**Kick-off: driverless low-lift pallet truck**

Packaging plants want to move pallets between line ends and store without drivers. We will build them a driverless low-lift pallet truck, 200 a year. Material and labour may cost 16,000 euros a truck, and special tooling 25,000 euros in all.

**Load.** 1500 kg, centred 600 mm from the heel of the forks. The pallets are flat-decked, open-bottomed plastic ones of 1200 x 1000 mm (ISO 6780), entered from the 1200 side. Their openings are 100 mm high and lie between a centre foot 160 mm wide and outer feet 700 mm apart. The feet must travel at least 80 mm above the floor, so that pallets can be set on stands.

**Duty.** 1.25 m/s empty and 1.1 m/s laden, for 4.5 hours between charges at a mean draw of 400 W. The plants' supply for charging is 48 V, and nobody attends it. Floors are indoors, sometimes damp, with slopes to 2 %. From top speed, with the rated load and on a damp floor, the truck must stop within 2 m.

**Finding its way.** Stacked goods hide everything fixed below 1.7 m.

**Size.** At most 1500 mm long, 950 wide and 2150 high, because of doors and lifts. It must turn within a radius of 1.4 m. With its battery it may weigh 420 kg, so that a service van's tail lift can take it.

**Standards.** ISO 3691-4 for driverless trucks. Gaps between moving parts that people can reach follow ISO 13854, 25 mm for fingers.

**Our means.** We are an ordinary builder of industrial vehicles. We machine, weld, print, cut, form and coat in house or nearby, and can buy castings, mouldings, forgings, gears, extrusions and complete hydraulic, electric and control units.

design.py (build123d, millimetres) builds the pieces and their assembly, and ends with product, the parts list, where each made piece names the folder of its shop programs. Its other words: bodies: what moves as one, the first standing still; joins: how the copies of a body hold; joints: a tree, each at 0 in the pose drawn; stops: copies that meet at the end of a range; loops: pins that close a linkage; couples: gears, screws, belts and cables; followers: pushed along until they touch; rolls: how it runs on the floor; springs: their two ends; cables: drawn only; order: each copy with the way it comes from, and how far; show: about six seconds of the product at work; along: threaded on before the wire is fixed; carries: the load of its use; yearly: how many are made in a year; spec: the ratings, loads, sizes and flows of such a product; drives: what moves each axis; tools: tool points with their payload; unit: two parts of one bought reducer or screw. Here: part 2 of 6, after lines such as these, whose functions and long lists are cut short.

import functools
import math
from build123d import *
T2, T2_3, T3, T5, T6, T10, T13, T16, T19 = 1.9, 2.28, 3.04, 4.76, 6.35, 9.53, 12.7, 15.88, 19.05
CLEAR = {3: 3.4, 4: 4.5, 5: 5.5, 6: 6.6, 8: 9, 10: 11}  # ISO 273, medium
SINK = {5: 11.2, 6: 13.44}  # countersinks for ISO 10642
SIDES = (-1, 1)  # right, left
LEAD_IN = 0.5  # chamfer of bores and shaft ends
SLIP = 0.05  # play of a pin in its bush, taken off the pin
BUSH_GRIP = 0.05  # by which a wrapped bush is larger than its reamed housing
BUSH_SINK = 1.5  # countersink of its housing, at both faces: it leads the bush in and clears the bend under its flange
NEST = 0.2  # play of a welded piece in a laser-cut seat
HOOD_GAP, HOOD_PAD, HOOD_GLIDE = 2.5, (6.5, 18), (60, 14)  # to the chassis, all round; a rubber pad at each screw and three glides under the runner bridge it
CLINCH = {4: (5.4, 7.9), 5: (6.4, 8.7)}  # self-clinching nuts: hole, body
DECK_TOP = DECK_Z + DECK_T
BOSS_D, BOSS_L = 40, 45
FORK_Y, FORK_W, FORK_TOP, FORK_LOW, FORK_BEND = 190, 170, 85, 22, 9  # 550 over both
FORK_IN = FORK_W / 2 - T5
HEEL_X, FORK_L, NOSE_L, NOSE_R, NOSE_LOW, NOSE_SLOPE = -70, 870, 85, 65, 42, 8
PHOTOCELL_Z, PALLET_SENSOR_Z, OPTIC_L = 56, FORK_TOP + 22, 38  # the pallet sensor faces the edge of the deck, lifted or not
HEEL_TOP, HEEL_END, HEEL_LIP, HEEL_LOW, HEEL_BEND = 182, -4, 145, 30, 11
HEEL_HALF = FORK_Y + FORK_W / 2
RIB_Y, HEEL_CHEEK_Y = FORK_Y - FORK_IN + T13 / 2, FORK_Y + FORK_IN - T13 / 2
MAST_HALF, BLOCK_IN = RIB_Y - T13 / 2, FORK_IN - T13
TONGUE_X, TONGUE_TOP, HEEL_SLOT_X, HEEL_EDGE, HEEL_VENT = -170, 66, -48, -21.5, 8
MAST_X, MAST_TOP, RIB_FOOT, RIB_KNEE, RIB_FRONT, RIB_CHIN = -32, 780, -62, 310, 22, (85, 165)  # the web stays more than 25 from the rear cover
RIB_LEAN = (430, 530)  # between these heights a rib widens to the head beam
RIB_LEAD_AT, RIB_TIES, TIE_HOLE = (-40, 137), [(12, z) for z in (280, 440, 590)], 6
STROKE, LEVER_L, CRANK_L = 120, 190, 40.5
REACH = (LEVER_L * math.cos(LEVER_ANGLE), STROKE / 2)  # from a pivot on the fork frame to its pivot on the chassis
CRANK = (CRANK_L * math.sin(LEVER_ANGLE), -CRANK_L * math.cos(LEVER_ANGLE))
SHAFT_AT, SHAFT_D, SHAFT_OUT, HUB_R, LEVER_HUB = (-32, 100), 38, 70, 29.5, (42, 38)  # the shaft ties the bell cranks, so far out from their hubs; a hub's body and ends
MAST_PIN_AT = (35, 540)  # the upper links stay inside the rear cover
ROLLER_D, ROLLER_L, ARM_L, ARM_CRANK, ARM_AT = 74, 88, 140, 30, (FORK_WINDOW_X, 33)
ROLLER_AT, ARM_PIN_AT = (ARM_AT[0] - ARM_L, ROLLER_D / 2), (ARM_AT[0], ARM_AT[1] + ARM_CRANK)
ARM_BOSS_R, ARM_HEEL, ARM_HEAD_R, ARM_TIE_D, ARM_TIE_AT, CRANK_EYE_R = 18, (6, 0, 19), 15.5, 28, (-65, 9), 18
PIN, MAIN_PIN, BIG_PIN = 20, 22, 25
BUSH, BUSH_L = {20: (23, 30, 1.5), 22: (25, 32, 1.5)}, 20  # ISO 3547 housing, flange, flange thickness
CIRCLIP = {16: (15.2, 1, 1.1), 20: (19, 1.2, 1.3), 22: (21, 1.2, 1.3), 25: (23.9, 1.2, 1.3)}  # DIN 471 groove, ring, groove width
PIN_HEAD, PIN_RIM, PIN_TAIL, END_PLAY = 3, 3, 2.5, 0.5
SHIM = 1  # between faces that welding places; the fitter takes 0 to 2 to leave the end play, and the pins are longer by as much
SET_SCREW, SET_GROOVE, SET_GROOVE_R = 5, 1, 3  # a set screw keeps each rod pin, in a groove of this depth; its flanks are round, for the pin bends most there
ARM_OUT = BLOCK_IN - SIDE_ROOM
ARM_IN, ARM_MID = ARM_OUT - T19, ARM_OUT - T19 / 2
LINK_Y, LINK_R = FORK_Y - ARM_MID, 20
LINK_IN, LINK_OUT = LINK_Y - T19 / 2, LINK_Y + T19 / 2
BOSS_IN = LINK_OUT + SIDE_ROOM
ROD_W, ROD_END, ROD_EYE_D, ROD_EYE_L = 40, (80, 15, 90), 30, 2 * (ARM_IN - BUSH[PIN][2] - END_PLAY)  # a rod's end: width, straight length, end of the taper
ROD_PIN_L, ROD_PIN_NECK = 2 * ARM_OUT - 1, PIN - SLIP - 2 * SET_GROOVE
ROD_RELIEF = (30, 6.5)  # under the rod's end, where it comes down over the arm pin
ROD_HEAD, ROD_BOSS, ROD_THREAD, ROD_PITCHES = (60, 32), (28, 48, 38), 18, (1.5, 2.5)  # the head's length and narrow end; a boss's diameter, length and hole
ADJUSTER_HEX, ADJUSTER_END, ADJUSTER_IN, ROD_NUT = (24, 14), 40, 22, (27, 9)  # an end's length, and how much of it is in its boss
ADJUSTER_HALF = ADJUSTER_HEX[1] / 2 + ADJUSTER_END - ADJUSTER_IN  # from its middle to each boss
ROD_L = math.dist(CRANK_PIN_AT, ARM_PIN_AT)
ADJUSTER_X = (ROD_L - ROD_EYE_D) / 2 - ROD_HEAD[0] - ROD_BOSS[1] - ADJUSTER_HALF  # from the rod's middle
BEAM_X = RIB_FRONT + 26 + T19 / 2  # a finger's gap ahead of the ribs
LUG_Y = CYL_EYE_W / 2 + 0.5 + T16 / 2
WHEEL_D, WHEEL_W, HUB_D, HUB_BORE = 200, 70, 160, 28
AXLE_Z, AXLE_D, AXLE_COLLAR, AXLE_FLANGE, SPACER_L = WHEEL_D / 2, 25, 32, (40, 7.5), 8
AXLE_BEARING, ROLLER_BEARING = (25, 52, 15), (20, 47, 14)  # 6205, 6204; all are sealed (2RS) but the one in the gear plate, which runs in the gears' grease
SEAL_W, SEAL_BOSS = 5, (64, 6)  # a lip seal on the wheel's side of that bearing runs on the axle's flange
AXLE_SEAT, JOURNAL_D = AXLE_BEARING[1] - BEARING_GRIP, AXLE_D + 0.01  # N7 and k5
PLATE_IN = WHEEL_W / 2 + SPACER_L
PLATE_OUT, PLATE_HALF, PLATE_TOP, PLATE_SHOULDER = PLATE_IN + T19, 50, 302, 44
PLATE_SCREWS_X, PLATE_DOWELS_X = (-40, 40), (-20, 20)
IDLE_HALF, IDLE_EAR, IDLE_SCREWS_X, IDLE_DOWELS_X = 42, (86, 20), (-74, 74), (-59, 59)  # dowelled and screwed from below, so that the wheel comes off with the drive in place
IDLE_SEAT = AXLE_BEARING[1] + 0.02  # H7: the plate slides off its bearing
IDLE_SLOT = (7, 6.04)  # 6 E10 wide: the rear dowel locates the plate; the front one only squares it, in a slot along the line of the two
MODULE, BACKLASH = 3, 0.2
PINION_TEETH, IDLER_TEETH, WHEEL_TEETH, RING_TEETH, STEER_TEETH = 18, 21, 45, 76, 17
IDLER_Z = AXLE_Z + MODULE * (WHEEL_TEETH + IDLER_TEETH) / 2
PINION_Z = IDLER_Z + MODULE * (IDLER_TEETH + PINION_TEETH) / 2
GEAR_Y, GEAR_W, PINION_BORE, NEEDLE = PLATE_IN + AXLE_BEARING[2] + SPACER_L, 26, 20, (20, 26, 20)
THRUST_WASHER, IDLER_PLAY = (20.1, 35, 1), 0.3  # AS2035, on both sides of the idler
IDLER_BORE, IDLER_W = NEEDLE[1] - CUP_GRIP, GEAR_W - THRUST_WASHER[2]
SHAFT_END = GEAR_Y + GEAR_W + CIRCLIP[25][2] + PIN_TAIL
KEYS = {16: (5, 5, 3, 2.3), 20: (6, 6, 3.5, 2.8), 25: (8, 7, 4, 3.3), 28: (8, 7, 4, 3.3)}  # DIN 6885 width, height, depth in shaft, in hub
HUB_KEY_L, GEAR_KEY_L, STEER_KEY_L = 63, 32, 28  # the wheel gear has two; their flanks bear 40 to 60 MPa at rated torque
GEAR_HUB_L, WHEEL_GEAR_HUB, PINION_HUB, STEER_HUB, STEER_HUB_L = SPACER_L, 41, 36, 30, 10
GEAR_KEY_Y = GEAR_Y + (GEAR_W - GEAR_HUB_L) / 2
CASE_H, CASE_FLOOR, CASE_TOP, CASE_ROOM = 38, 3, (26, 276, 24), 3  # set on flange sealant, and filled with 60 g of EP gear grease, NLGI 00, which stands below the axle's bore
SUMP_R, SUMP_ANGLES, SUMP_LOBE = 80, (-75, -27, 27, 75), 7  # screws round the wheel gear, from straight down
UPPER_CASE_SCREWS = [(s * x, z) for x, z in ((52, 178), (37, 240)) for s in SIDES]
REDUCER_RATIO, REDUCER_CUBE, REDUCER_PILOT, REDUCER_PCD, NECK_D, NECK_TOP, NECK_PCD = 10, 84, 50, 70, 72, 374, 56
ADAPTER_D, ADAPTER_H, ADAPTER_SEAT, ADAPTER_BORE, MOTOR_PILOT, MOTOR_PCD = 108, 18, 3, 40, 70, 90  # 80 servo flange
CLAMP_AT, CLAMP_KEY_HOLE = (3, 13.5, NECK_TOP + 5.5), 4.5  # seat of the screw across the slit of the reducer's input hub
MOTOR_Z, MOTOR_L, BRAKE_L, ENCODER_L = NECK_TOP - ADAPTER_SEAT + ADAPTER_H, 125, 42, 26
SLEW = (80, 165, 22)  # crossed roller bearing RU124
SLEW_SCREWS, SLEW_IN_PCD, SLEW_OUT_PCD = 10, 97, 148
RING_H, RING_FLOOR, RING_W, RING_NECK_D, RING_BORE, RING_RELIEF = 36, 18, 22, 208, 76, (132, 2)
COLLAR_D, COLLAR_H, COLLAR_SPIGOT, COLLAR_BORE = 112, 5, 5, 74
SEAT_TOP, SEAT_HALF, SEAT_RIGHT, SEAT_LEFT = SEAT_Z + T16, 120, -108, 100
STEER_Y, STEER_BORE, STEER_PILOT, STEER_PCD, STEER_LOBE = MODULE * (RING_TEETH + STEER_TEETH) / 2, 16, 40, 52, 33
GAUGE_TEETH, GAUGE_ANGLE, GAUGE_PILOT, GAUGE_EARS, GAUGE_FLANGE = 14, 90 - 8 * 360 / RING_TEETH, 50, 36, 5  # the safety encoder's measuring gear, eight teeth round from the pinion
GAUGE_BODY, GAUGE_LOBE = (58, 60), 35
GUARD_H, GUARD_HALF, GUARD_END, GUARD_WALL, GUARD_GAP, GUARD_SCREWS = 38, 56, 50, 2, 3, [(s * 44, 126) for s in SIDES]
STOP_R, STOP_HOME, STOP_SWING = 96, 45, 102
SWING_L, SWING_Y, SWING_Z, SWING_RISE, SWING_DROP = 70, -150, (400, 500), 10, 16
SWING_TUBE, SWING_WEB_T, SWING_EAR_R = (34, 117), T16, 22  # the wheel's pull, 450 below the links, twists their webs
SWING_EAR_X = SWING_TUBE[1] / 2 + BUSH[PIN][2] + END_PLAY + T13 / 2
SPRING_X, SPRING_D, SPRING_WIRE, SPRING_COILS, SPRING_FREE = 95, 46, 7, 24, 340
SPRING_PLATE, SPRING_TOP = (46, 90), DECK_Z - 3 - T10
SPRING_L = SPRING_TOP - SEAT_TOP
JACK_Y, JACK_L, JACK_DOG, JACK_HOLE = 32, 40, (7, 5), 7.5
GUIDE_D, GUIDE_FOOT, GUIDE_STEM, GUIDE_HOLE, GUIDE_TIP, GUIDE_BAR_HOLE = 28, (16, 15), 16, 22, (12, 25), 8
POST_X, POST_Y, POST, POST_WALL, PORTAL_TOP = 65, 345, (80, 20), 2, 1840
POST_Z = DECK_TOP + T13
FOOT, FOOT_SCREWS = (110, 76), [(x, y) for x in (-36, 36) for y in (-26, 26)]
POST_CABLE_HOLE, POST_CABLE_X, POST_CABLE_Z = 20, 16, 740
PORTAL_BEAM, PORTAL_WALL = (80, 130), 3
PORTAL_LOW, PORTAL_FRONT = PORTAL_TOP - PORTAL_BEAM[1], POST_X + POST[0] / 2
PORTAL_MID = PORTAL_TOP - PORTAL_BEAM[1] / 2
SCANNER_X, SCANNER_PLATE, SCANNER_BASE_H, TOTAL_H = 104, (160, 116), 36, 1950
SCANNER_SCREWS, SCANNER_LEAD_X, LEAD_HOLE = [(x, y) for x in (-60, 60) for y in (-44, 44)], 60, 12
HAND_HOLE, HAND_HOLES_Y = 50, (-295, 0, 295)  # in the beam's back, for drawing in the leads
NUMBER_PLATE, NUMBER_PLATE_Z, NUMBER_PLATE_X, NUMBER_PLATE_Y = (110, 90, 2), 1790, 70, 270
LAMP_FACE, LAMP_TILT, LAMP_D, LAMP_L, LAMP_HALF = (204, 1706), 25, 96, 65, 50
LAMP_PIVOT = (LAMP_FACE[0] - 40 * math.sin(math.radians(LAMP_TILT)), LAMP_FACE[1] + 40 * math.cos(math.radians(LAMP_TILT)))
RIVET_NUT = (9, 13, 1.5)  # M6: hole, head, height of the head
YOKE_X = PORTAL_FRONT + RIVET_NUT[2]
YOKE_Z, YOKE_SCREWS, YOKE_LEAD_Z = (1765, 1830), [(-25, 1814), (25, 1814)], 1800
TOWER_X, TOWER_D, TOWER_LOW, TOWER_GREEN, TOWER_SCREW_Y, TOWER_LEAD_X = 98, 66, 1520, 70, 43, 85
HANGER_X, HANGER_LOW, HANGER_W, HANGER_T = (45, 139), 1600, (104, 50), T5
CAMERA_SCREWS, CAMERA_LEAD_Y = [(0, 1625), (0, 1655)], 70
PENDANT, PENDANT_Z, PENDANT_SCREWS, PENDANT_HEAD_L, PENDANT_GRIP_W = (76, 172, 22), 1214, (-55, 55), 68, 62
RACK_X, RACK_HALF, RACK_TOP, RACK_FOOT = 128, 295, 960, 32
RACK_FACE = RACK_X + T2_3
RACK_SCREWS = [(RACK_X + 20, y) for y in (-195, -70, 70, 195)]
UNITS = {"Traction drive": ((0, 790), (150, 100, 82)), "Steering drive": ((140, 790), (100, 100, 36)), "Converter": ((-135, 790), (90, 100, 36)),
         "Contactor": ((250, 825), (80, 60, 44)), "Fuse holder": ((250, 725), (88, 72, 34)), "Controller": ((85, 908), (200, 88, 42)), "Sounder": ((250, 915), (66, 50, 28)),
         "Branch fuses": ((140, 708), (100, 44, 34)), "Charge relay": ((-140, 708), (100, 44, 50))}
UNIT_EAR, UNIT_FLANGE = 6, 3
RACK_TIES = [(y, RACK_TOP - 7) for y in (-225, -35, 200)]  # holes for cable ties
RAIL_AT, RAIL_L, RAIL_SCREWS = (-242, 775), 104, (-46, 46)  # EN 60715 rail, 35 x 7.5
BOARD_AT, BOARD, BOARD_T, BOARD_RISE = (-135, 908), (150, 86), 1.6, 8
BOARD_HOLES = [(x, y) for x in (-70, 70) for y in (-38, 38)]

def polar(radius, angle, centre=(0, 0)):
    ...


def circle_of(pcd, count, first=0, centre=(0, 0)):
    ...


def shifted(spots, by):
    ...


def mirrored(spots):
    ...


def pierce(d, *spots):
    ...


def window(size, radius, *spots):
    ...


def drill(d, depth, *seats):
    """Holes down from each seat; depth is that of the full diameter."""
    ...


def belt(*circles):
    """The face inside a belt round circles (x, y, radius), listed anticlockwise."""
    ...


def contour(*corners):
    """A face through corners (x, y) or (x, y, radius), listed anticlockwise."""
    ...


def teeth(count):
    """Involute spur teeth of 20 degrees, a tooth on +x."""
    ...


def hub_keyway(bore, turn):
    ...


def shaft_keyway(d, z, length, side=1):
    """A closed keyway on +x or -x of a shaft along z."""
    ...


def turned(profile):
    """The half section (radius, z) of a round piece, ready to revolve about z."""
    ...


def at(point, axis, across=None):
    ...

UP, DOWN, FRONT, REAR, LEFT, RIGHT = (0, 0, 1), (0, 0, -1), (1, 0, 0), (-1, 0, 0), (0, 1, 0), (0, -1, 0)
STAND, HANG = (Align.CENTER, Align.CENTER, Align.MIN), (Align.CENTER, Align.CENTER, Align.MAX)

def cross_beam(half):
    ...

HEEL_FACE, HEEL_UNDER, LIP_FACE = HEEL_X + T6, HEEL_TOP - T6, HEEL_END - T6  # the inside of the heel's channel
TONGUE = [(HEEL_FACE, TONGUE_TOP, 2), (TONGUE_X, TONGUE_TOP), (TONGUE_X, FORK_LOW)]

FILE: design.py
def make_heel():
    with BuildPart() as heel:
        with BuildSketch(Plane.XZ):
            add(contour((HEEL_X, HEEL_LOW), (HEEL_FACE, HEEL_LOW), (HEEL_FACE, HEEL_UNDER, HEEL_BEND), (LIP_FACE, HEEL_UNDER, HEEL_BEND), (LIP_FACE, HEEL_LIP), (HEEL_END, HEEL_LIP),
                        (HEEL_END, HEEL_TOP, HEEL_BEND + T6), (HEEL_X, HEEL_TOP, HEEL_BEND + T6)))
        extrude(amount=HEEL_HALF, both=True)
        with BuildSketch(Plane.YZ.offset(HEEL_X)):  # it sits astride the forks
            with Locations(*[(s * (FORK_Y + FORK_W / 2), 0) for s in SIDES]):
                RectangleRounded(2 * FORK_W, 2 * FORK_TOP, FORK_BEND + T5)
            with Locations((0, PALLET_SENSOR_Z)):
                Circle(6)
        extrude(amount=T6, mode=Mode.SUBTRACT)
        with BuildSketch(Plane.XY.offset(HEEL_TOP)):  # slots for the ribs, and no lip between them
            with Locations(*[(HEEL_SLOT_X, s * RIB_Y) for s in SIDES]):
                Rectangle(-HEEL_SLOT_X, T13 + NEST, align=(Align.MIN, Align.CENTER))
            with Locations((HEEL_EDGE, 0)):
                Rectangle(-HEEL_EDGE, 2 * RIB_Y, align=(Align.MIN, Align.CENTER))
        extrude(amount=HEEL_LIP - HEEL_TOP, mode=Mode.SUBTRACT)
    return heel.part


def make_heel_cheek():
    with BuildPart() as cheek:
        with BuildSketch(Plane.XZ):
            add(contour(*TONGUE, (HEEL_END, FORK_LOW, 6), (HEEL_END, HEEL_LIP - 1), (LIP_FACE - NEST, HEEL_LIP - 1), (LIP_FACE - NEST, HEEL_UNDER, HEEL_BEND + 1), (HEEL_FACE, HEEL_UNDER, HEEL_BEND + 1)))
            pierce(MAIN_PIN, SHAFT_AT)
        extrude(amount=T13 / 2, both=True)
    return cheek.part


def make_heel_floor():
    with BuildPart() as floor:
        with BuildSketch():
            Rectangle(LIP_FACE - HEEL_FACE - NEST, 2 * BLOCK_IN, align=(Align.MIN, Align.CENTER))
            pierce(HEEL_VENT, ((LIP_FACE - HEEL_FACE) / 2, 0))
        extrude(amount=T6)
    return floor.part


def make_mast_rib():
    """One plate from the head beam down into the fork; its notch takes the heel's top."""
    head = BEAM_X + T19 / 2 + 8
    notch = [(RIB_FOOT, HEEL_TOP + NEST), (HEEL_SLOT_X + NEST, HEEL_TOP + NEST), (HEEL_SLOT_X + NEST, HEEL_UNDER), (HEEL_FACE, HEEL_UNDER, HEEL_BEND + 1)]
    with BuildPart() as rib:
        with BuildSketch(Plane.XZ):
            add(contour(*TONGUE, (HEEL_END, FORK_LOW, 6), (HEEL_END, RIB_CHIN[0], 60), (RIB_FRONT, RIB_CHIN[1], 60), (RIB_FRONT, RIB_LEAN[0], 40), (head, RIB_LEAN[1], 20),
                        (head, MAST_TOP, 4), (MAST_X, MAST_TOP), (MAST_X, RIB_KNEE, 60), *notch))
            pierce(MAIN_PIN, SHAFT_AT)
            pierce(PIN, MAST_PIN_AT)
            pierce(10, RIB_LEAD_AT)
            pierce(TIE_HOLE, *RIB_TIES)
        extrude(amount=T13 / 2, both=True)
    return rib.part


def make_mast_web():
    with BuildPart() as web:
        with BuildSketch(Plane.YZ):
            Rectangle(2 * MAST_HALF, MAST_TOP - HEEL_TOP, align=(Align.CENTER, Align.MIN))
        extrude(amount=T6)
    return web.part


def make_head_beam():
    return cross_beam(MAST_HALF)


# ---- Lift linkage
def make_lever_shaft():
    with BuildPart() as shaft:
        Cylinder(SHAFT_D / 2, 2 * LINK_IN)
    return shaft.part


def hub_profile(stock):
    """The cranks stop on its shoulders; its bore is smaller by stock."""
    (body, end), r, c = LEVER_HUB, (BUSH[MAIN_PIN][0] - stock) / 2, BUSH_SINK + stock / 2
    half = [(body / 2, ARM_IN), (end / 2, ARM_IN), (end / 2, ARM_OUT - LEAD_IN), (end / 2 - LEAD_IN, ARM_OUT), (r + c, ARM_OUT), (r, ARM_OUT - c)]
    return [(x, -z) for x, z in half[::-1]] + half


def make_lever_hub():
    return revolved(hub_profile(0))


def bush_seats(bore, *spots):
    """Holes for flanged bushes through a link plate on Plane.XZ."""
    with Locations(*[at((x, s * T19 / 2, z), (0, s, 0)) for x, z in spots for s in SIDES]):
        CounterSinkHole(BUSH[bore][0] / 2, BUSH[bore][0] / 2 + BUSH_SINK, counter_sink_angle=90)


def make_bell_crank():
    with BuildPart() as crank:
        with BuildSketch(Plane.XZ):
            add(belt((0, 0, HUB_R), (*CRANK, CRANK_EYE_R), (*REACH, LINK_R)))
            pierce(LEVER_HUB[1] + NEST, (0, 0))
        extrude(amount=T19 / 2, both=True)
        bush_seats(PIN, CRANK, REACH)
    return crank.part


def make_outer_crank():
    with BuildPart() as crank:
        with BuildSketch(Plane.XZ):
            add(belt((0, 0, HUB_R), (*CRANK, CRANK_EYE_R)))
            pierce(LEVER_HUB[1] + NEST, (0, 0))
        extrude(amount=T19 / 2, both=True)
        bush_seats(PIN, CRANK)
    return crank.part


def make_upper_link():
    with BuildPart() as link:
        with BuildSketch(Plane.XZ):
            add(belt((0, 0, LINK_R), (LEVER_L, 0, LINK_R)))
        extrude(amount=T19 / 2, both=True)
        bush_seats(PIN, (0, 0), (LEVER_L, 0))
    return link.part


def make_push_rod():
    """It lies flat, from the adjuster to the roller arm, where it widens to back its eye from plate to plate."""
    end, (wide, straight, taper) = (ROD_EYE_D - ROD_L) / 2, ROD_END
    side = [(end, -wide / 2), (end + straight, -wide / 2, 20), (end + taper, -ROD_W / 2, 60), (ADJUSTER_X - ADJUSTER_HALF - ROD_BOSS[1], -ROD_W / 2, 3)]
    with BuildPart() as rod:
        with BuildSketch():
            add(contour(*side, *[(x, -y, *radius) for x, y, *radius in side[::-1]]))
        extrude(amount=T19 / 2, both=True)
        with Locations((end, 0, -T19 / 2)):
            Box(ROD_RELIEF[0], wide, ROD_RELIEF[1], align=(Align.MIN, Align.CENTER, Align.MIN), mode=Mode.SUBTRACT)
    return rod.part


def make_rod_head():
    """It backs the eye at the lever, which lies against x = 0."""
    (length, narrow), (wide, straight, _) = ROD_HEAD, ROD_END
    side = [(-length, -narrow / 2, 3), (-straight, -wide / 2, 20), (0, -wide / 2)]
    with BuildPart() as head:
        with BuildSketch():
            add(contour(*side, *[(x, -y, *radius) for x, y, *radius in side[::-1]]))
        extrude(amount=T19 / 2, both=True)
    return head.part


def rod_boss():
    """Its tapped mouth lies on z = 0."""
    d, length, depth = ROD_BOSS
    with BuildPart() as boss:
        Cylinder(d / 2, length, align=HANG)
        CounterSinkHole(ROD_THREAD / 2, ROD_THREAD / 2 + LEAD_IN, depth, counter_sink_angle=90)
    return boss.part


def make_head_boss():
    return rod_boss()


def make_rod_boss():
    return rod_boss()


def adjuster_end(pitch):
    """The half section from the hexagon to a tip, with the thread's relief."""
    r, neck, hub, tip = ROD_THREAD / 2, ROD_THREAD / 2 - 0.72 * pitch, ADJUSTER_HEX[1] / 2, ADJUSTER_HEX[1] / 2 + ADJUSTER_END
    return [(ADJUSTER_HEX[0] / 2 + 2, hub), (neck, hub), (neck, hub + 4), (r, hub + 4), (r, tip - 1.5), (r - 1.5, tip), (0, tip)]


ADJUSTER_PROFILE = [(r, -z) for r, z in adjuster_end(ROD_PITCHES[1])[::-1]] + adjuster_end(ROD_PITCHES[0])


def make_rod_adjuster():
    """Its fine end, toward the lever, is on +z."""
    with BuildPart() as adjuster:
        revolve(turned(ADJUSTER_PROFILE), Axis.Z)
        with BuildSketch():
            RegularPolygon(ADJUSTER_HEX[0] / 2, 6, major_radius=False)
        extrude(amount=2 * ADJUSTER_END, both=True, mode=Mode.INTERSECT)
    return adjuster.part


def make_rod_eye():
    with BuildPart() as eye:
        revolve(turned(PROFILE["Rod eye"]), Axis.Z)
        drill(SET_SCREW, ROD_EYE_D / 2, at((ROD_EYE_D / 2, 0, 0), FRONT))
    return eye.part


def make_arm_plate():
    roller = (-ARM_L, ROLLER_AT[1] - ARM_AT[1])
    with BuildPart() as plate:
        with BuildSketch(Plane.XZ):
            add(belt(ARM_HEEL, (3, ARM_CRANK, ARM_HEAD_R), (-40, ARM_CRANK, ARM_HEAD_R), (*roller, ARM_BOSS_R)))
            pierce(PIN, roller)
        extrude(amount=T19 / 2, both=True)
        bush_seats(MAIN_PIN, (0, 0))
        bush_seats(PIN, (0, ARM_CRANK))
    return plate.part


def make_arm_tie():
    with BuildPart() as tie:
        Cylinder(ARM_TIE_D / 2, 2 * ARM_IN)
    return tie.part


def pin_profile(d, grip):
    """A headed pin with a circlip groove, from under its head at z = 0 down; grip is what it spans."""
    r, (groove, _, width) = (d - SLIP) / 2, CIRCLIP[d]
    seat = -grip - END_PLAY
    end, head = seat - width - PIN_TAIL, d / 2 + PIN_RIM
    return [(0, end), (r - 1, end), (r, end + 1), (r, seat - width), (groove / 2, seat - width), (groove / 2, seat), (r, seat), (r, 0), (head, 0), (head, PIN_HEAD - LEAD_IN), (head - LEAD_IN, PIN_HEAD), (0, PIN_HEAD)]


def plain_pin_profile(d, length):
    """A pin without a head, from z = 0 down."""
    r = (d - SLIP) / 2
    return [(0, -length), (r - 1, -length), (r, 1 - length), (r, -1), (r - 1, 0), (0, 0)]


def sleeve_profile(bore, outside, low, high):
    return [(bore / 2, low), (outside / 2, low), (outside / 2, high), (bore / 2 + LEAD_IN, high), (bore / 2, high - LEAD_IN)]


def bushed_profile(outside, length, stock=0):
    r, end, c = (BUSH[PIN][0] - stock) / 2, length / 2, BUSH_SINK + stock / 2
    return [(r + c, -end), (outside / 2, -end), (outside / 2, end), (r + c, end), (r, end - c), (r, c - end)]


def revolved(profile):
    with BuildPart() as piece:
        revolve(turned(profile), Axis.Z)
    return piece.part


GRIP = {"Pivot pin": BOSS_IN + BOSS_L - LINK_IN + SHIM, "Mast pin": LINK_OUT - MAST_HALF + SHIM, "Arm pin": 2 * FORK_IN + SHIM,
        "Cylinder pin": 2 * LUG_Y + T16, "Swing pin": 2 * SWING_EAR_X + T13, "Roller axle": 2 * ARM_OUT}
PROFILE = {
    **{name: pin_profile({"Cylinder pin": BIG_PIN, "Arm pin": MAIN_PIN}.get(name, PIN), grip) for name, grip in GRIP.items()},
    "Rod pin": plain_pin_profile(PIN, ROD_PIN_L),
    "Pivot boss": sleeve_profile(PIN, BOSS_D, 0, BOSS_L), "Rod eye": sleeve_profile(PIN, ROD_EYE_D, -ROD_EYE_L / 2, ROD_EYE_L / 2),
    "Swing tube": bushed_profile(*SWING_TUBE),
}


def make_pivot_pin():
    return revolved(PROFILE["Pivot pin"])


def make_mast_pin():
    return revolved(PROFILE["Mast pin"])


def make_cylinder_pin():
    return revolved(PROFILE["Cylinder pin"])


def make_swing_pin():
    return revolved(PROFILE["Swing pin"])


def make_roller_axle():
    return revolved(PROFILE["Roller axle"])


def make_rod_pin():
    with BuildPart() as pin:
        revolve(turned(PROFILE["Rod pin"]), Axis.Z)
        with BuildSketch(Plane.XZ):  # the groove's floor is as wide as the set screw
            with Locations((ROD_PIN_NECK / 2 + SET_GROOVE_R, -ROD_PIN_L / 2)):
                SlotCenterToCenter(SET_SCREW, 2 * SET_GROOVE_R, rotation=90)
        revolve(axis=Axis.Z, mode=Mode.SUBTRACT)
    return pin.part


def make_arm_pin():
    """One goes through each roller arm, and one through each hub of the lever."""
    return revolved(PROFILE["Arm pin"])


# ---- Suspension
SEAT_STOPS = [polar(STOP_R, STOP_HOME + s * STOP_SWING) for s in SIDES]
GAUGE_AT, GAUGE_TIP = polar(MODULE * (RING_TEETH + GAUGE_TEETH) / 2, GAUGE_ANGLE), MODULE * (GAUGE_TEETH + 2) / 2
GAUGE_SCREWS = circle_of(2 * GAUGE_EARS, 2, GAUGE_ANGLE - 90, GAUGE_AT)


def make_seat():
    with BuildPart() as seat:
        with BuildSketch():
            add(belt((20 - SEAT_HALF, SEAT_RIGHT + 20, 20), (SEAT_HALF - 20, SEAT_RIGHT + 20, 20), (*GAUGE_SCREWS[0], 8), (*GAUGE_AT, GAUGE_LOBE), (0, STEER_Y, STEER_LOBE), (40 - SEAT_HALF, SEAT_LEFT - 40, 40)))
            pierce(SLEW[0], (0, 0))
            pierce(STEER_PILOT, (0, STEER_Y))
            pierce(GAUGE_PILOT, GAUGE_AT)
            pierce(CLEAR[5], *circle_of(SLEW_IN_PCD, SLEW_SCREWS), *circle_of(STEER_PCD, 4, 45, (0, STEER_Y)))
            pierce(GUIDE_FOOT[0], *[(s * SPRING_X, 0) for s in SIDES])
            pierce(8, *SEAT_STOPS)
            pierce(5, *GUARD_SCREWS, *GAUGE_SCREWS)
            pierce(12, polar(STOP_R, STOP_HOME))
        extrude(amount=T16)
    return seat.part


def make_seat_upright():
    y, top = SWING_Y + SWING_L, SWING_Z[1] + SWING_EAR_R
    with BuildPart() as upright:
        with BuildSketch(Plane.YZ):
            add(contour((y - SWING_EAR_R, SEAT_TOP), (y + 48, SEAT_TOP), (y + SWING_EAR_R - 2, top, SWING_EAR_R - 2), (y - SWING_EAR_R, top, SWING_EAR_R - 2)))
            pierce(PIN, *[(y, z) for z in SWING_Z])
        extrude(amount=T13 / 2, both=True)
    return upright.part


def make_swing_tube():
    return revolved(PROFILE["Swing tube"])


def make_swing_web():
    with BuildPart() as web:
        with BuildSketch():
            Rectangle(SWING_TUBE[1] - 16, SWING_L - SWING_TUBE[0])
        extrude(amount=SWING_WEB_T / 2, both=True)
    return web.part


def make_drive_spring():
    with BuildPart() as spring:
        Cylinder(SPRING_D / 2, SPRING_L, align=STAND)
        Hole(SPRING_D / 2 - SPRING_WIRE)
    return spring.part


def make_spring_plate():
    """The guide's shoulder stops on it, so that the wheel keeps its rise however far the plate is set down."""
    with BuildPart() as plate:
        with BuildSketch():
            RectangleRounded(*SPRING_PLATE, 10)
            pierce(GUIDE_HOLE, (0, 0))
            pierce(JACK_HOLE, *mirrored([(0, JACK_Y)]))
        extrude(amount=T10)
    return plate.part


GUIDE_STOP, GUIDE_NECK = SPRING_L - SWING_RISE, DECK_TOP - SEAT_TOP + SWING_DROP
PROFILE["Spring guide"] = [
    (0, -GUIDE_FOOT[1]), (GUIDE_FOOT[0] / 2 - 1.5, -GUIDE_FOOT[1]), (GUIDE_FOOT[0] / 2, 1.5 - GUIDE_FOOT[1]), (GUIDE_FOOT[0] / 2, -4), (6.5, -4), (6.5, 0), (GUIDE_D / 2 - LEAD_IN, 0), (GUIDE_D / 2, LEAD_IN),
    (GUIDE_D / 2, GUIDE_STOP - LEAD_IN), (GUIDE_D / 2 - LEAD_IN, GUIDE_STOP), (GUIDE_STEM / 2, GUIDE_STOP), (GUIDE_STEM / 2, GUIDE_NECK), (4.7, GUIDE_NECK), (4.7, GUIDE_NECK + 3), (GUIDE_TIP[0] / 2, GUIDE_NECK + 3),
    (GUIDE_TIP[0] / 2, GUIDE_NECK + GUIDE_TIP[1] - 1.2), (GUIDE_TIP[0] / 2 - 1.2, GUIDE_NECK + GUIDE_TIP[1]), (0, GUIDE_NECK + GUIDE_TIP[1])]


def make_spring_guide():
    with BuildPart() as guide:
        revolve(turned(PROFILE["Spring guide"]), Axis.Z)
        drill(GUIDE_BAR_HOLE, GUIDE_D, at((GUIDE_D / 2, 0, GUIDE_STOP - 20), FRONT))  # for a tommy bar
    return guide.part


# ---- Steering and traction
def ring_profile(bore, outside, width):
    r, big, c = bore / 2, outside / 2, LEAD_IN
    return [(r + c, 0), (big - c, 0), (big, c), (big, width - c), (big - c, width), (r + c, width), (r, width - c), (r, c)]


RING_TIP = MODULE * (RING_TEETH + 2) / 2
PLATE_SCREWS, PLATE_DOWELS, IDLE_SCREWS, IDLE_DOWELS = [[(x, side * (PLATE_IN + T19 / 2)) for x in row] for side, row in ((1, PLATE_SCREWS_X), (1, PLATE_DOWELS_X), (-1, IDLE_SCREWS_X), (-1, IDLE_DOWELS_X))]
AXLE_CLIP, AXLE_STEP, IDLER_SHOULDER = -PLATE_IN - AXLE_BEARING[2], 0.5 - WHEEL_W / 2, GEAR_Y - THRUST_WASHER[2] - IDLER_PLAY
AXLE_END, FLANGE_END = AXLE_CLIP - CIRCLIP[25][2] - PIN_TAIL, WHEEL_W / 2 + AXLE_FLANGE[1]
PLATE_SCREW_SEAT, PLATE_SCREW_HEAD = 7, 17.5
SPIGOT_R = (SLEW[0] - 0.04) / 2
PROFILE.update({
    "Steering gear": [(RING_BORE / 2, 0), (RING_NECK_D / 2, 0), (RING_NECK_D / 2, RING_H - RING_W), (RING_TIP, RING_H - RING_W), (RING_TIP, RING_H), (SLEW[1] / 2 + 1, RING_H), (SLEW[1] / 2, RING_H - 1),
                      (SLEW[1] / 2, RING_FLOOR), (RING_RELIEF[0] / 2, RING_FLOOR), (RING_RELIEF[0] / 2, RING_FLOOR - RING_RELIEF[1]), (RING_BORE / 2, RING_FLOOR - RING_RELIEF[1])],
    "Bearing collar": [(COLLAR_BORE / 2, -COLLAR_SPIGOT), (SPIGOT_R - LEAD_IN, -COLLAR_SPIGOT), (SPIGOT_R, LEAD_IN - COLLAR_SPIGOT), (SPIGOT_R, 0), (COLLAR_D / 2, 0), (COLLAR_D / 2, COLLAR_H), (SPIGOT_R, COLLAR_H),
                       (SPIGOT_R, COLLAR_H + COLLAR_SPIGOT - LEAD_IN), (SPIGOT_R - LEAD_IN, COLLAR_H + COLLAR_SPIGOT), (COLLAR_BORE / 2, COLLAR_H + COLLAR_SPIGOT)],
    "Motor adapter": [(NECK_D / 2 + LEAD_IN, 0), (ADAPTER_D / 2 - LEAD_IN, 0), (ADAPTER_D / 2, LEAD_IN), (ADAPTER_D / 2, ADAPTER_H - LEAD_IN), (ADAPTER_D / 2 - LEAD_IN, ADAPTER_H), (MOTOR_PILOT / 2 + LEAD_IN, ADAPTER_H),
                      (MOTOR_PILOT / 2, ADAPTER_H - LEAD_IN), (MOTOR_PILOT / 2, ADAPTER_H - 4), (ADAPTER_BORE / 2, ADAPTER_H - 4), (ADAPTER_BORE / 2, ADAPTER_SEAT), (NECK_D / 2, ADAPTER_SEAT), (NECK_D / 2, LEAD_IN)],
    "Axle spacer": ring_profile(AXLE_D + 0.1, AXLE_COLLAR, SPACER_L),
    "Wheel axle": [(0, AXLE_END), (JOURNAL_D / 2 - 1, AXLE_END), (JOURNAL_D / 2, AXLE_END + 1), (JOURNAL_D / 2, AXLE_END + PIN_TAIL), (CIRCLIP[25][0] / 2, AXLE_END + PIN_TAIL),
                   (CIRCLIP[25][0] / 2, AXLE_CLIP), (JOURNAL_D / 2, AXLE_CLIP), (JOURNAL_D / 2, AXLE_STEP), (HUB_BORE / 2 - 0.01 - LEAD_IN, AXLE_STEP), (HUB_BORE / 2 - 0.01, AXLE_STEP + LEAD_IN),
                   (HUB_BORE / 2 - 0.01, WHEEL_W / 2), (AXLE_FLANGE[0] / 2, WHEEL_W / 2), (AXLE_FLANGE[0] / 2, FLANGE_END - 1.2), (AXLE_FLANGE[0] / 2 - LEAD_IN, FLANGE_END), (AXLE_COLLAR / 2, FLANGE_END),
                   (AXLE_COLLAR / 2, PLATE_IN), (JOURNAL_D / 2, PLATE_IN), (JOURNAL_D / 2, GEAR_Y + GEAR_W), (CIRCLIP[25][0] / 2, GEAR_Y + GEAR_W),
                   (CIRCLIP[25][0] / 2, SHAFT_END - PIN_TAIL), (JOURNAL_D / 2, SHAFT_END - PIN_TAIL), (JOURNAL_D / 2, SHAFT_END - 1), (JOURNAL_D / 2 - 1, SHAFT_END), (0, SHAFT_END)],
    "Idler pin": [(0, PLATE_IN + 1), (PIN / 2 - 0.98, PLATE_IN + 1), (PIN / 2 + 0.02, PLATE_IN + 2), (PIN / 2 + 0.02, PLATE_OUT), (15, PLATE_OUT), (15, IDLER_SHOULDER), (PIN / 2, IDLER_SHOULDER),
                  (PIN / 2, GEAR_Y + GEAR_W), (CIRCLIP[20][0] / 2, GEAR_Y + GEAR_W), (CIRCLIP[20][0] / 2, SHAFT_END - PIN_TAIL), (PIN / 2, SHAFT_END - PIN_TAIL), (PIN / 2, SHAFT_END - 1), (PIN / 2 - 1, SHAFT_END), (0, SHAFT_END)],
})


def make_steering_gear():
    with BuildPart() as gear:
        revolve(turned(PROFILE["Steering gear"]), Axis.Z)
        extrude(teeth(RING_TEETH), amount=RING_H, dir=UP, mode=Mode.INTERSECT)
        with Locations(*[(x, y, RING_FLOOR) for x, y in PLATE_SCREWS]):
            CounterBoreHole(CLEAR[10] / 2, PLATE_SCREW_HEAD / 2, RING_FLOOR - PLATE_SCREW_SEAT)
        drill(6, RING_FLOOR, *[(x, y, RING_FLOOR) for x, y in PLATE_DOWELS])
        drill(6, 11, *[at((x, y, 0), DOWN) for x, y in IDLE_DOWELS])
        drill(10, 21, *[at((x, y, 0), DOWN) for x, y in IDLE_SCREWS])
        drill(5, RING_FLOOR, *[(x, y, RING_FLOOR) for x, y in circle_of(SLEW_OUT_PCD, SLEW_SCREWS)])
        drill(8, 18, (*polar(STOP_R, STOP_HOME), RING_H))
    return gear.part


GEARS = {  # teeth, bore, width, hub, its length (under the teeth if negative), keyways
    "Steering pinion": (STEER_TEETH, STEER_BORE, RING_W, STEER_HUB, STEER_HUB_L, 1), "Drive pinion": (PINION_TEETH, PINION_BORE, GEAR_W, PINION_HUB, -GEAR_HUB_L, 1),
    "Idler gear": (IDLER_TEETH, IDLER_BORE, IDLER_W, 0, 0, 0), "Wheel gear": (WHEEL_TEETH, AXLE_D, GEAR_W, WHEEL_GEAR_HUB, -GEAR_HUB_L, 2)}

def gear_blank(name, stock=0):
    """The turned section of a spur gear, its bore smaller by stock. The teeth stand on z = 0."""
    count, bore, width, hub, hub_l, _ = GEARS[name]
    tip, r, c, low, high = MODULE * (count + 2) / 2, (bore - stock) / 2, LEAD_IN + stock / 2, min(hub_l, 0), width + max(hub_l, 0)
    nose = min(hub - 2, AXLE_COLLAR) / 2  # the wheel gear's bears on the bearing's inner ring alone
    under = [(nose, low), (hub / 2, low + 1), (hub / 2, 0)] * (hub_l < 0)
    over = [(hub / 2, width), (hub / 2, high - 1), (nose, high)] * (hub_l > 0)
    return [(r + c, low), *under, (tip, 0), (tip, width), *over, (r + c, high), (r, high - c), (r, low + c)]


def spur_gear(name):
    count, bore, width, _, _, keyways = GEARS[name]
    with BuildPart() as gear:
        revolve(turned(gear_blank(name)), Axis.Z)
        with BuildSketch():
            add(teeth(count))
            for k in range(keyways):
                hub_keyway(bore, 180 * k)
        extrude(amount=2 * width, both=True, mode=Mode.INTERSECT)
    return gear.part


def make_steering_pinion():
    return spur_gear("Steering pinion")


def make_pinion_guard():
    """A cup round the steering pinion and the measuring gear that shuts their nips; its top lies on z = 0."""
    inside, gauge = STEER_LOBE - GUARD_WALL, GAUGE_TIP + GUARD_GAP
    front = GAUGE_AT[0] + gauge + GUARD_WALL
    with BuildPart() as guard:
        with BuildSketch():
            add(contour((-GUARD_HALF, GUARD_END), (front, GUARD_END), (front, STEER_Y, STEER_LOBE), (-GUARD_HALF, STEER_Y, 10)))
            with Locations((0, STEER_Y)):
                Circle(STEER_LOBE)
            pierce(RING_NECK_D + 2 * GUARD_GAP, (0, 0))
            pierce(CLEAR[5], *GUARD_SCREWS)
        extrude(amount=-GUARD_H)
        with BuildSketch():
            Circle(RING_TIP + GUARD_GAP)
            add(belt((0, 0, inside), (0, STEER_Y, inside)))
            add(belt((GAUGE_AT[0], 0, gauge), (*GAUGE_AT, gauge)))
        extrude(amount=GUARD_WALL - GUARD_H, mode=Mode.SUBTRACT)
    return guard.part


def make_drive_pinion():
    return spur_gear("Drive pinion")


def make_idler_gear():
    return spur_gear("Idler gear")


def make_wheel_gear():
    return spur_gear("Wheel gear")


def make_bearing_collar():
    with BuildPart() as collar:
        revolve(turned(PROFILE["Bearing collar"]), Axis.Z)
        drill(CLEAR[5], COLLAR_H, *[(x, y, COLLAR_H) for x, y in circle_of(SLEW_IN_PCD, SLEW_SCREWS)])
    return collar.part


def make_motor_adapter():
    with BuildPart() as adapter:
        revolve(turned(PROFILE["Motor adapter"]), Axis.Z)
        with Locations(*[(x, y, ADAPTER_H - 4) for x, y in circle_of(NECK_PCD, 4)]):
            CounterSinkHole(CLEAR[5] / 2, SINK[5] / 2, counter_sink_angle=90)
        drill(5, ADAPTER_H, *[(x, y, ADAPTER_H) for x, y in circle_of(MOTOR_PCD, 4, 45)])
        drill(CLAMP_KEY_HOLE, ADAPTER_D / 2, at((ADAPTER_D / 2, CLAMP_AT[1], CLAMP_AT[2] - MOTOR_Z + ADAPTER_H), FRONT))  # for the key of the hub's screw
    return adapter.part


def make_wheel_axle():
    with BuildPart() as axle:
        revolve(turned(PROFILE["Wheel axle"]), Axis.Z)
        shaft_keyway(HUB_BORE, 0, HUB_KEY_L)
        for side in SIDES:
            shaft_keyway(AXLE_D, GEAR_KEY_Y, GEAR_KEY_L, side)
    return axle.part


def make_axle_spacer():
    return revolved(PROFILE["Axle spacer"])


def make_idler_pin():
    return revolved(PROFILE["Idler pin"])


def bearing_seat(d, mouth=0):
    r, depth = d / 2, AXLE_BEARING[2]
    revolve(Pos(0, AXLE_Z, 0) * turned([(0, mouth), (r + LEAD_IN, mouth), (r, mouth + LEAD_IN), (r, depth), (0, depth)]), Axis((0, AXLE_Z, 0), UP), mode=Mode.SUBTRACT)


SUMP = [(*polar(SUMP_R, angle - 90, (0, AXLE_Z)), SUMP_LOBE) for angle in SUMP_ANGLES]
CASE_SCREWS = UPPER_CASE_SCREWS + [(x, z) for x, z, _ in SUMP]


def make_gear_plate():
    """Like the idle plate it lies flat, its inner face on z = 0; y is the height."""
    with BuildPart() as plate:
        with BuildSketch():
            add(belt(*SUMP, (PLATE_HALF, PLATE_TOP - 5, 5), (-PLATE_HALF, PLATE_TOP - 5, 5)))
            pierce(PLATE_SHOULDER, (0, AXLE_Z))
            pierce(PIN, (0, IDLER_Z))
            pierce(REDUCER_PILOT, (0, PINION_Z))
            pierce(5, *CASE_SCREWS)
        extrude(amount=T19)
        with Locations((0, AXLE_Z)):
            Cylinder(SEAL_BOSS[0] / 2, SEAL_BOSS[1], align=HANG)
        bearing_seat(AXLE_SEAT, -SEAL_BOSS[1])
        with Locations(*[(x, y, T19) for x, y in circle_of(REDUCER_PCD, 4, 45, (0, PINION_Z))]):
            CounterSinkHole(CLEAR[6] / 2, SINK[6] / 2, counter_sink_angle=90)
        drill(10, 25, *[at((x, PLATE_TOP, T19 / 2), LEFT) for x in PLATE_SCREWS_X])
        drill(6, 10, *[at((x, PLATE_TOP, T19 / 2), LEFT) for x in PLATE_DOWELS_X])
    return plate.part


def make_idle_plate():
    ear, under = IDLE_EAR[0], PLATE_TOP - IDLE_EAR[1]
    right = [(IDLE_HALF, AXLE_Z - IDLE_HALF, IDLE_HALF), (IDLE_HALF, under, 8), (ear, under, 3), (ear, PLATE_TOP, 3)]
    rear_dowel, front_dowel = [at((x, PLATE_TOP, T19 / 2), LEFT, FRONT) for x in IDLE_DOWELS_X]
    with BuildPart() as plate:
        with BuildSketch():
            add(contour(*right, *[(-x, y, radius) for x, y, radius in right[::-1]]))
            pierce(PLATE_SHOULDER, (0, AXLE_Z))
            window((36, 90), 17, (0, IDLER_Z + 10))
        extrude(amount=T19)
        bearing_seat(IDLE_SEAT)
        drill(6, IDLE_EAR[1], rear_dowel)
        with BuildSketch(front_dowel):
            SlotOverall(*IDLE_SLOT)
        extrude(amount=-IDLE_EAR[1], mode=Mode.SUBTRACT)
        drill(CLEAR[10], IDLE_EAR[1], *[at((x, PLATE_TOP, T19 / 2), LEFT) for x in IDLE_SCREWS_X])
    return plate.part


CASE_POCKETS = [((0, z), MODULE * (count + 2) / 2 + CASE_ROOM) for z, count in ((AXLE_Z, WHEEL_TEETH), (IDLER_Z, IDLER_TEETH), (PINION_Z, PINION_TEETH))]
FLANK = Vector(*CASE_TOP[:2]) - Vector(*SUMP[-1][:2])
CASE_LEAN = math.degrees(math.atan2(FLANK.Y, FLANK.X) - math.acos((SUMP_LOBE - CASE_TOP[2]) / FLANK.length))


def on_flank(z, side):
    """Square to the case's flank, facing away from the axis at height z."""
    x, y = polar(1, CASE_LEAN)
    reach = CASE_TOP[0] * x + (CASE_TOP[1] - z) * y + CASE_TOP[2]
    return at((side * reach * x, z + reach * y, CASE_H / 2), (side * x, y, 0))


NIPPLE_SEAT, VENT_SEAT = on_flank(IDLER_Z, -1), on_flank(PINION_Z, 1)


def make_gear_case():
    with BuildPart() as case:
        extrude(belt(*SUMP, CASE_TOP, (-CASE_TOP[0], *CASE_TOP[1:])), amount=CASE_H, dir=UP)
        for middle, radius in CASE_POCKETS:
            with Locations(middle):
                Cylinder(radius, CASE_H - CASE_FLOOR, align=STAND, mode=Mode.SUBTRACT)
        drill(CLEAR[5], CASE_H, *[(x, y, CASE_H) for x, y in CASE_SCREWS])
        drill(6, CASE_H, NIPPLE_SEAT, VENT_SEAT)
    return case.part


# ---- Portal
def post(pendant):
    """An upright with its cable holes on -y."""
    with BuildPart() as tube:
        with BuildSketch(Plane.XY.offset(POST_Z)):
            RectangleRounded(*POST, 2 * POST_WALL)
            window((POST[0] - 2 * POST_WALL, POST[1] - 2 * POST_WALL), POST_WALL, (0, 0))
        extrude(amount=PORTAL_TOP - POST_Z - T2)
        drill(POST_CABLE_HOLE, POST_WALL, *[at((s * POST_CABLE_X, -POST[1] / 2, z), RIGHT) for z in (POST_CABLE_Z, PORTAL_MID) for s in SIDES])
        if pendant:
            drill(CLEAR[4], POST_WALL, *[at((0, POST[1] / 2, PENDANT_Z + z), LEFT) for z in PENDANT_SCREWS])
            drill(CLEAR[8], POST_WALL, *[at((0, -POST[1] / 2, PENDANT_Z + z), RIGHT) for z in PENDANT_SCREWS])  # the screws' heads pass here
            drill(LEAD_HOLE, POST_WALL, at((POST_CABLE_X, POST[1] / 2, PENDANT_Z), LEFT))
    return tube.part


def make_left_post():
    return post(False)


def make_right_post():
    return post(True)


def make_post_cap():
    with BuildPart() as cap:
        with BuildSketch():
            RectangleRounded(*POST, 2 * POST_WALL)
        extrude(amount=-T2)
    return cap.part


def make_post_foot():
    with BuildPart() as foot:
        with BuildSketch():
            RectangleRounded(*FOOT, 6)
            pierce(CLEAR[10], *FOOT_SCREWS)
        extrude(amount=T13)
    return foot.part


def make_portal_beam():
    depth, height = PORTAL_BEAM
    with BuildPart() as beam:
        with BuildSketch(Plane.XZ):
            RectangleRounded(depth, height, 2 * PORTAL_WALL)
            window((depth - 2 * PORTAL_WALL, height - 2 * PORTAL_WALL), PORTAL_WALL, (0, 0))
        extrude(amount=POST_Y - POST[1] / 2, both=True)
        drill(HAND_HOLE, PORTAL_WALL, *[at((-depth / 2, y, 0), REAR) for y in HAND_HOLES_Y])
        drill(POST_CABLE_HOLE, PORTAL_WALL, (SCANNER_LEAD_X - POST_X, 0, height / 2), at((depth / 2, 0, YOKE_LEAD_Z - PORTAL_MID), FRONT),
              *[at((TOWER_LEAD_X - POST_X, y, -height / 2), DOWN) for y in (0, CAMERA_LEAD_Y)])
        drill(RIVET_NUT[0], PORTAL_WALL, *[at((depth / 2, y, z - PORTAL_MID), FRONT) for y, z in YOKE_SCREWS])
    return beam.part


def make_number_plate():
    return slab(NUMBER_PLATE, 2, 0)


def make_scanner_plate():
    with BuildPart() as plate:
        with BuildSketch():
            RectangleRounded(*SCANNER_PLATE, 8)
            pierce(5, *SCANNER_SCREWS)
            pierce(POST_CABLE_HOLE, (SCANNER_LEAD_X - SCANNER_X, 0))
        extrude(amount=T6)
    return plate.part


def make_hanger():
    (rear, front), (wide, narrow) = HANGER_X, HANGER_W
    with BuildPart() as hanger:
        with BuildSketch(Plane.XZ):
            add(contour((rear, PORTAL_LOW - HANGER_T), (front - HANGER_T, PORTAL_LOW - HANGER_T, 6.5), (front - HANGER_T, HANGER_LOW), (front, HANGER_LOW), (front, PORTAL_LOW, 6.5 + HANGER_T), (rear, PORTAL_LOW)))
        extrude(amount=wide / 2, both=True)
        with BuildSketch(Plane.XY.offset(PORTAL_LOW)):  # it narrows to the camera's width ahead of the bend
            add(contour((rear, -wide / 2, 5), (TOWER_X + 12, -wide / 2, 5), (front - 14, -narrow / 2, 5), (front, -narrow / 2), (front, narrow / 2), (front - 14, narrow / 2, 5), (TOWER_X + 12, wide / 2, 5), (rear, wide / 2, 5)))
            pierce(4, *[(TOWER_X + 4, s * TOWER_SCREW_Y) for s in SIDES])
            pierce(POST_CABLE_HOLE, (TOWER_LEAD_X, 0))
        extrude(amount=HANGER_LOW - PORTAL_LOW, mode=Mode.INTERSECT)
        drill(CLEAR[4], HANGER_T, *[at((front, y, z), FRONT) for y, z in CAMERA_SCREWS])
    return hanger.part


def make_lamp_yoke():
    x, out, (low, high) = YOKE_X, LAMP_HALF + T2_3, YOKE_Z
    with BuildPart() as yoke:
        with BuildSketch(Plane.XY.offset(LAMP_PIVOT[1] - 20)):
            add(contour((x, -out, 3 + T2_3), (x + 110, -out), (x + 110, -LAMP_HALF), (x + T2_3, -LAMP_HALF, 3), (x + T2_3, LAMP_HALF, 3), (x + 110, LAMP_HALF), (x + 110, out), (x, out, 3 + T2_3)))
        extrude(amount=high - LAMP_PIVOT[1] + 20)
        with BuildSketch(Plane.XZ):
            add(contour((x, low), (x + 20, low, 10), (LAMP_PIVOT[0] + 2, LAMP_PIVOT[1] - 26, 14), (LAMP_PIVOT[0] + 22, LAMP_PIVOT[1] + 14, 14), (x + 74, high, 20), (x, high)))
            pierce(CLEAR[8], LAMP_PIVOT)
        extrude(amount=out, both=True, mode=Mode.INTERSECT)
        drill(CLEAR[6], T2_3, *[at((x, y, z), REAR) for y, z in YOKE_SCREWS])
        drill(POST_CABLE_HOLE + 4 + NEST, T2_3, at((x, 0, YOKE_LEAD_Z), REAR))  # the flange of the beam's grommet lines it
    return yoke.part


# ---- Electrics
UNIT_EARS = [(y + s * (width / 2 - UNIT_EAR), z) for (y, z), (width, _, _) in UNITS.values() for s in SIDES]
RAIL_EARS = [(RAIL_AT[0] + y, RAIL_AT[1]) for y in RAIL_SCREWS]


def make_electrical_plate():
    with BuildPart() as plate:
        with BuildSketch(Plane.XZ):
            add(contour((RACK_X, DECK_TOP, 3 + T2_3), (RACK_X + RACK_FOOT, DECK_TOP), (RACK_X + RACK_FOOT, DECK_TOP + T2_3), (RACK_FACE, DECK_TOP + T2_3, 3), (RACK_FACE, RACK_TOP), (RACK_X, RACK_TOP)))
        extrude(amount=RACK_HALF, both=True)
        drill(CLEAR[6], T2_3, *[(x, y, DECK_TOP + T2_3) for x, y in RACK_SCREWS])
        with BuildSketch(Plane.YZ.offset(RACK_X)):
            with Locations(*UNIT_EARS, *RAIL_EARS):
                Circle(CLINCH[4][0] / 2)
            with Locations(*RACK_TIES):
                Circle(3)
            with Locations(*shifted(BOARD_HOLES, BOARD_AT)):
                Circle(2.1)  # for clinch standoffs
        extrude(amount=T2_3, mode=Mode.SUBTRACT)
    return plate.part


def make_io_board():
    with BuildPart() as board:
        with BuildSketch():
            RectangleRounded(*BOARD, 3)
            pierce(3.2, *BOARD_HOLES)
        extrude(amount=BOARD_T)
    return board.part


# ---- Standard parts
HEADS = {"ISO4762": {4: (7, 4, 3), 5: (8.5, 5, 4), 6: (10, 6, 5), 8: (13, 8, 6), 10: (16, 10, 8)},  # diameter, height, key
         "ISO7380": {3: (5.7, 1.65, 2), 4: (7.6, 2.2, 2.5), 5: (9.5, 2.75, 3), 6: (10.5, 3.3, 4)},
         "ISO10642": {5: (SINK[5], 3.1, 3), 6: (SINK[6], 3.72, 4)}, "ISO4026": {5: (5, 0, 2.5)}}


@functools.cache
def screw(standard, d, length):
    head, high, key = HEADS[standard][d]
    r, c = d / 2, min(0.12 * d, 0.6)
    crown = {"ISO4762": [(r, 0), (head / 2, 0), (head / 2, high - c), (head / 2 - c, high), (0, high)],
             "ISO7380": [(r, 0), (head / 2, 0), (head / 2, 0.15 * high), (0.44 * head, 0.45 * high), (0.34 * head, 0.78 * high), (0.22 * head, high), (0, high)],
             "ISO10642": [(r, -high), (head / 2, 0), (0, 0)], "ISO4026": [(r, 0), (0, 0)]}[standard]
    with BuildPart() as part:
        revolve(turned([(0, -length), (r - c, -length), (r, c - length), *crown]), Axis.Z)
        with BuildSketch(Plane.XY.offset(crown[-1][1])):
            RegularPolygon(key / 2, 6, major_radius=False)
        extrude(amount=-0.5 * d, mode=Mode.SUBTRACT)
    return part.part


@functools.cache
def ring(bore, outside, width, low=0):
    return revolved([(bore / 2, low), (outside / 2, low), (outside / 2, low + width), (bore / 2, low + width)])


@functools.cache
def flanged_bush(d, length):
    outside, flange, wall = BUSH[d]
    r = (outside + BUSH_GRIP) / 2
    return revolved([(d / 2, wall - length), (r - 0.2, wall - length), (r, wall - length + 0.6), (r, 0), (flange / 2, 0), (flange / 2, wall), (d / 2 + wall / 2, wall), (d / 2, wall / 2)])


@functools.cache
def circlip(d):
    groove, thickness, _ = CIRCLIP[d]
    inner, back, lug, gap = groove / 2, 0.13 * d, 4, 3.6
    with BuildPart() as clip:
        with BuildSketch():
            with Locations((0, 0.2 * back)):
                Circle(inner + 0.8 * back)
            Rectangle(gap + 2 * lug, inner + lug, align=(Align.CENTER, Align.MAX))
            Circle(inner + lug, mode=Mode.INTERSECT)
            pierce(groove, (0, 0))
            Rectangle(gap, inner + 2 * lug, align=(Align.CENTER, Align.MAX), mode=Mode.SUBTRACT)
            pierce(1.7, *[(s * (gap + lug) / 2, -math.sqrt((inner + lug / 2) ** 2 - ((gap + lug) / 2) ** 2)) for s in SIDES])
        extrude(amount=thickness)
    return clip.part


def key(shaft, length):
    width, height, _, _ = KEYS[shaft]
    with BuildPart() as part:
        with BuildSketch():
            SlotOverall(length, width)
        extrude(amount=height)
    return part.part


def inner_ring(size):
    return ring(size[0], size[0] + 0.32 * (size[1] - size[0]), size[2])


def outer_ring(size):
    return ring(size[0] + 0.32 * (size[1] - size[0]) + 0.1, size[1], size[2])


def make_lock_nut():
    with BuildPart() as nut:
        with BuildSketch():
            RegularPolygon(9, 6, major_radius=False)
        extrude(amount=10.8)
        with Locations((0, 0, 10.8)):
            Cone(8.45, 7.2, 3.6, align=STAND)
        Hole(GUIDE_TIP[0] / 2)
    return nut.part


def hexagon_nut(d, flats, high):
    with BuildPart() as nut:
        with BuildSketch():
            RegularPolygon(flats / 2, 6, major_radius=False)
            pierce(d, (0, 0))
        extrude(amount=high)
    return nut.part


def make_jack_screw():
    dog, shoulder = JACK_DOG[0] / 2, JACK_DOG[1] - JACK_L
    with BuildPart() as jack:
        revolve(turned([(0, -JACK_L), (dog - LEAD_IN, -JACK_L), (dog, LEAD_IN - JACK_L), (dog, shoulder), (4.4, shoulder), (5, shoulder + 0.6), (5, 0), (0, 0)]), Axis.Z)
        with BuildSketch():
            RegularPolygon(2.5, 6, major_radius=False)
        extrude(amount=-6, mode=Mode.SUBTRACT)
    return jack.part


def make_shaft_seal():
    """Its air side on z = 0; the sealing lip and the dust lip are drawn as they sit on the shaft."""
    r, big, w = AXLE_FLANGE[0] / 2, AXLE_SEAT / 2, SEAL_W
    return revolved([(r + 1, 0), (big - 0.4, 0), (big, 0.5), (big, w - 0.5), (big - 0.4, w), (big - 1.6, w), (big - 1.6, 1.4), (r + 1.8, 1.4), (r + 1.8, w - 0.3), (r + 1, w - 0.3), (r, w - 1.5), (r + 1, 1.2), (r, 0.6), (r, 0.3)])


def make_vent_valve():
    with BuildPart() as valve:
        revolve(turned([(0, -6), (2.4, -6), (3, -5.4), (3, 4), (4, 4), (4, 9, 1.5), (0, 9)]), Axis.Z)
        with BuildSketch():
            RegularPolygon(4, 6, major_radius=False)
        extrude(amount=3)
        drill(2.5, 10, at((0, 0, -6), DOWN))
    return valve.part


def make_hood_pad():
    bore, outside = HOOD_PAD
    return revolved([(bore / 2, 0), (outside / 2, 0), (outside / 2, HOOD_GAP, 1.5), (bore / 2, HOOD_GAP)])


def clinch_nut(d):
    shank, body = CLINCH[d]
    return revolved([(d / 2, -0.9), (shank / 2, -0.9), (shank / 2, 0), (body / 2, 0), (body / 2, 2), (d / 2, 2)])


def make_rivet_nut():  # without the collar that folds out behind the wall
    body, head, high = RIVET_NUT
    return revolved([(3, -14), (body / 2 - 0.4, -14), (body / 2, -13.6), (body / 2, 0), (head / 2, 0), (head / 2, high), (3.6, high), (3.6, -7.5), (3, -7.5)])
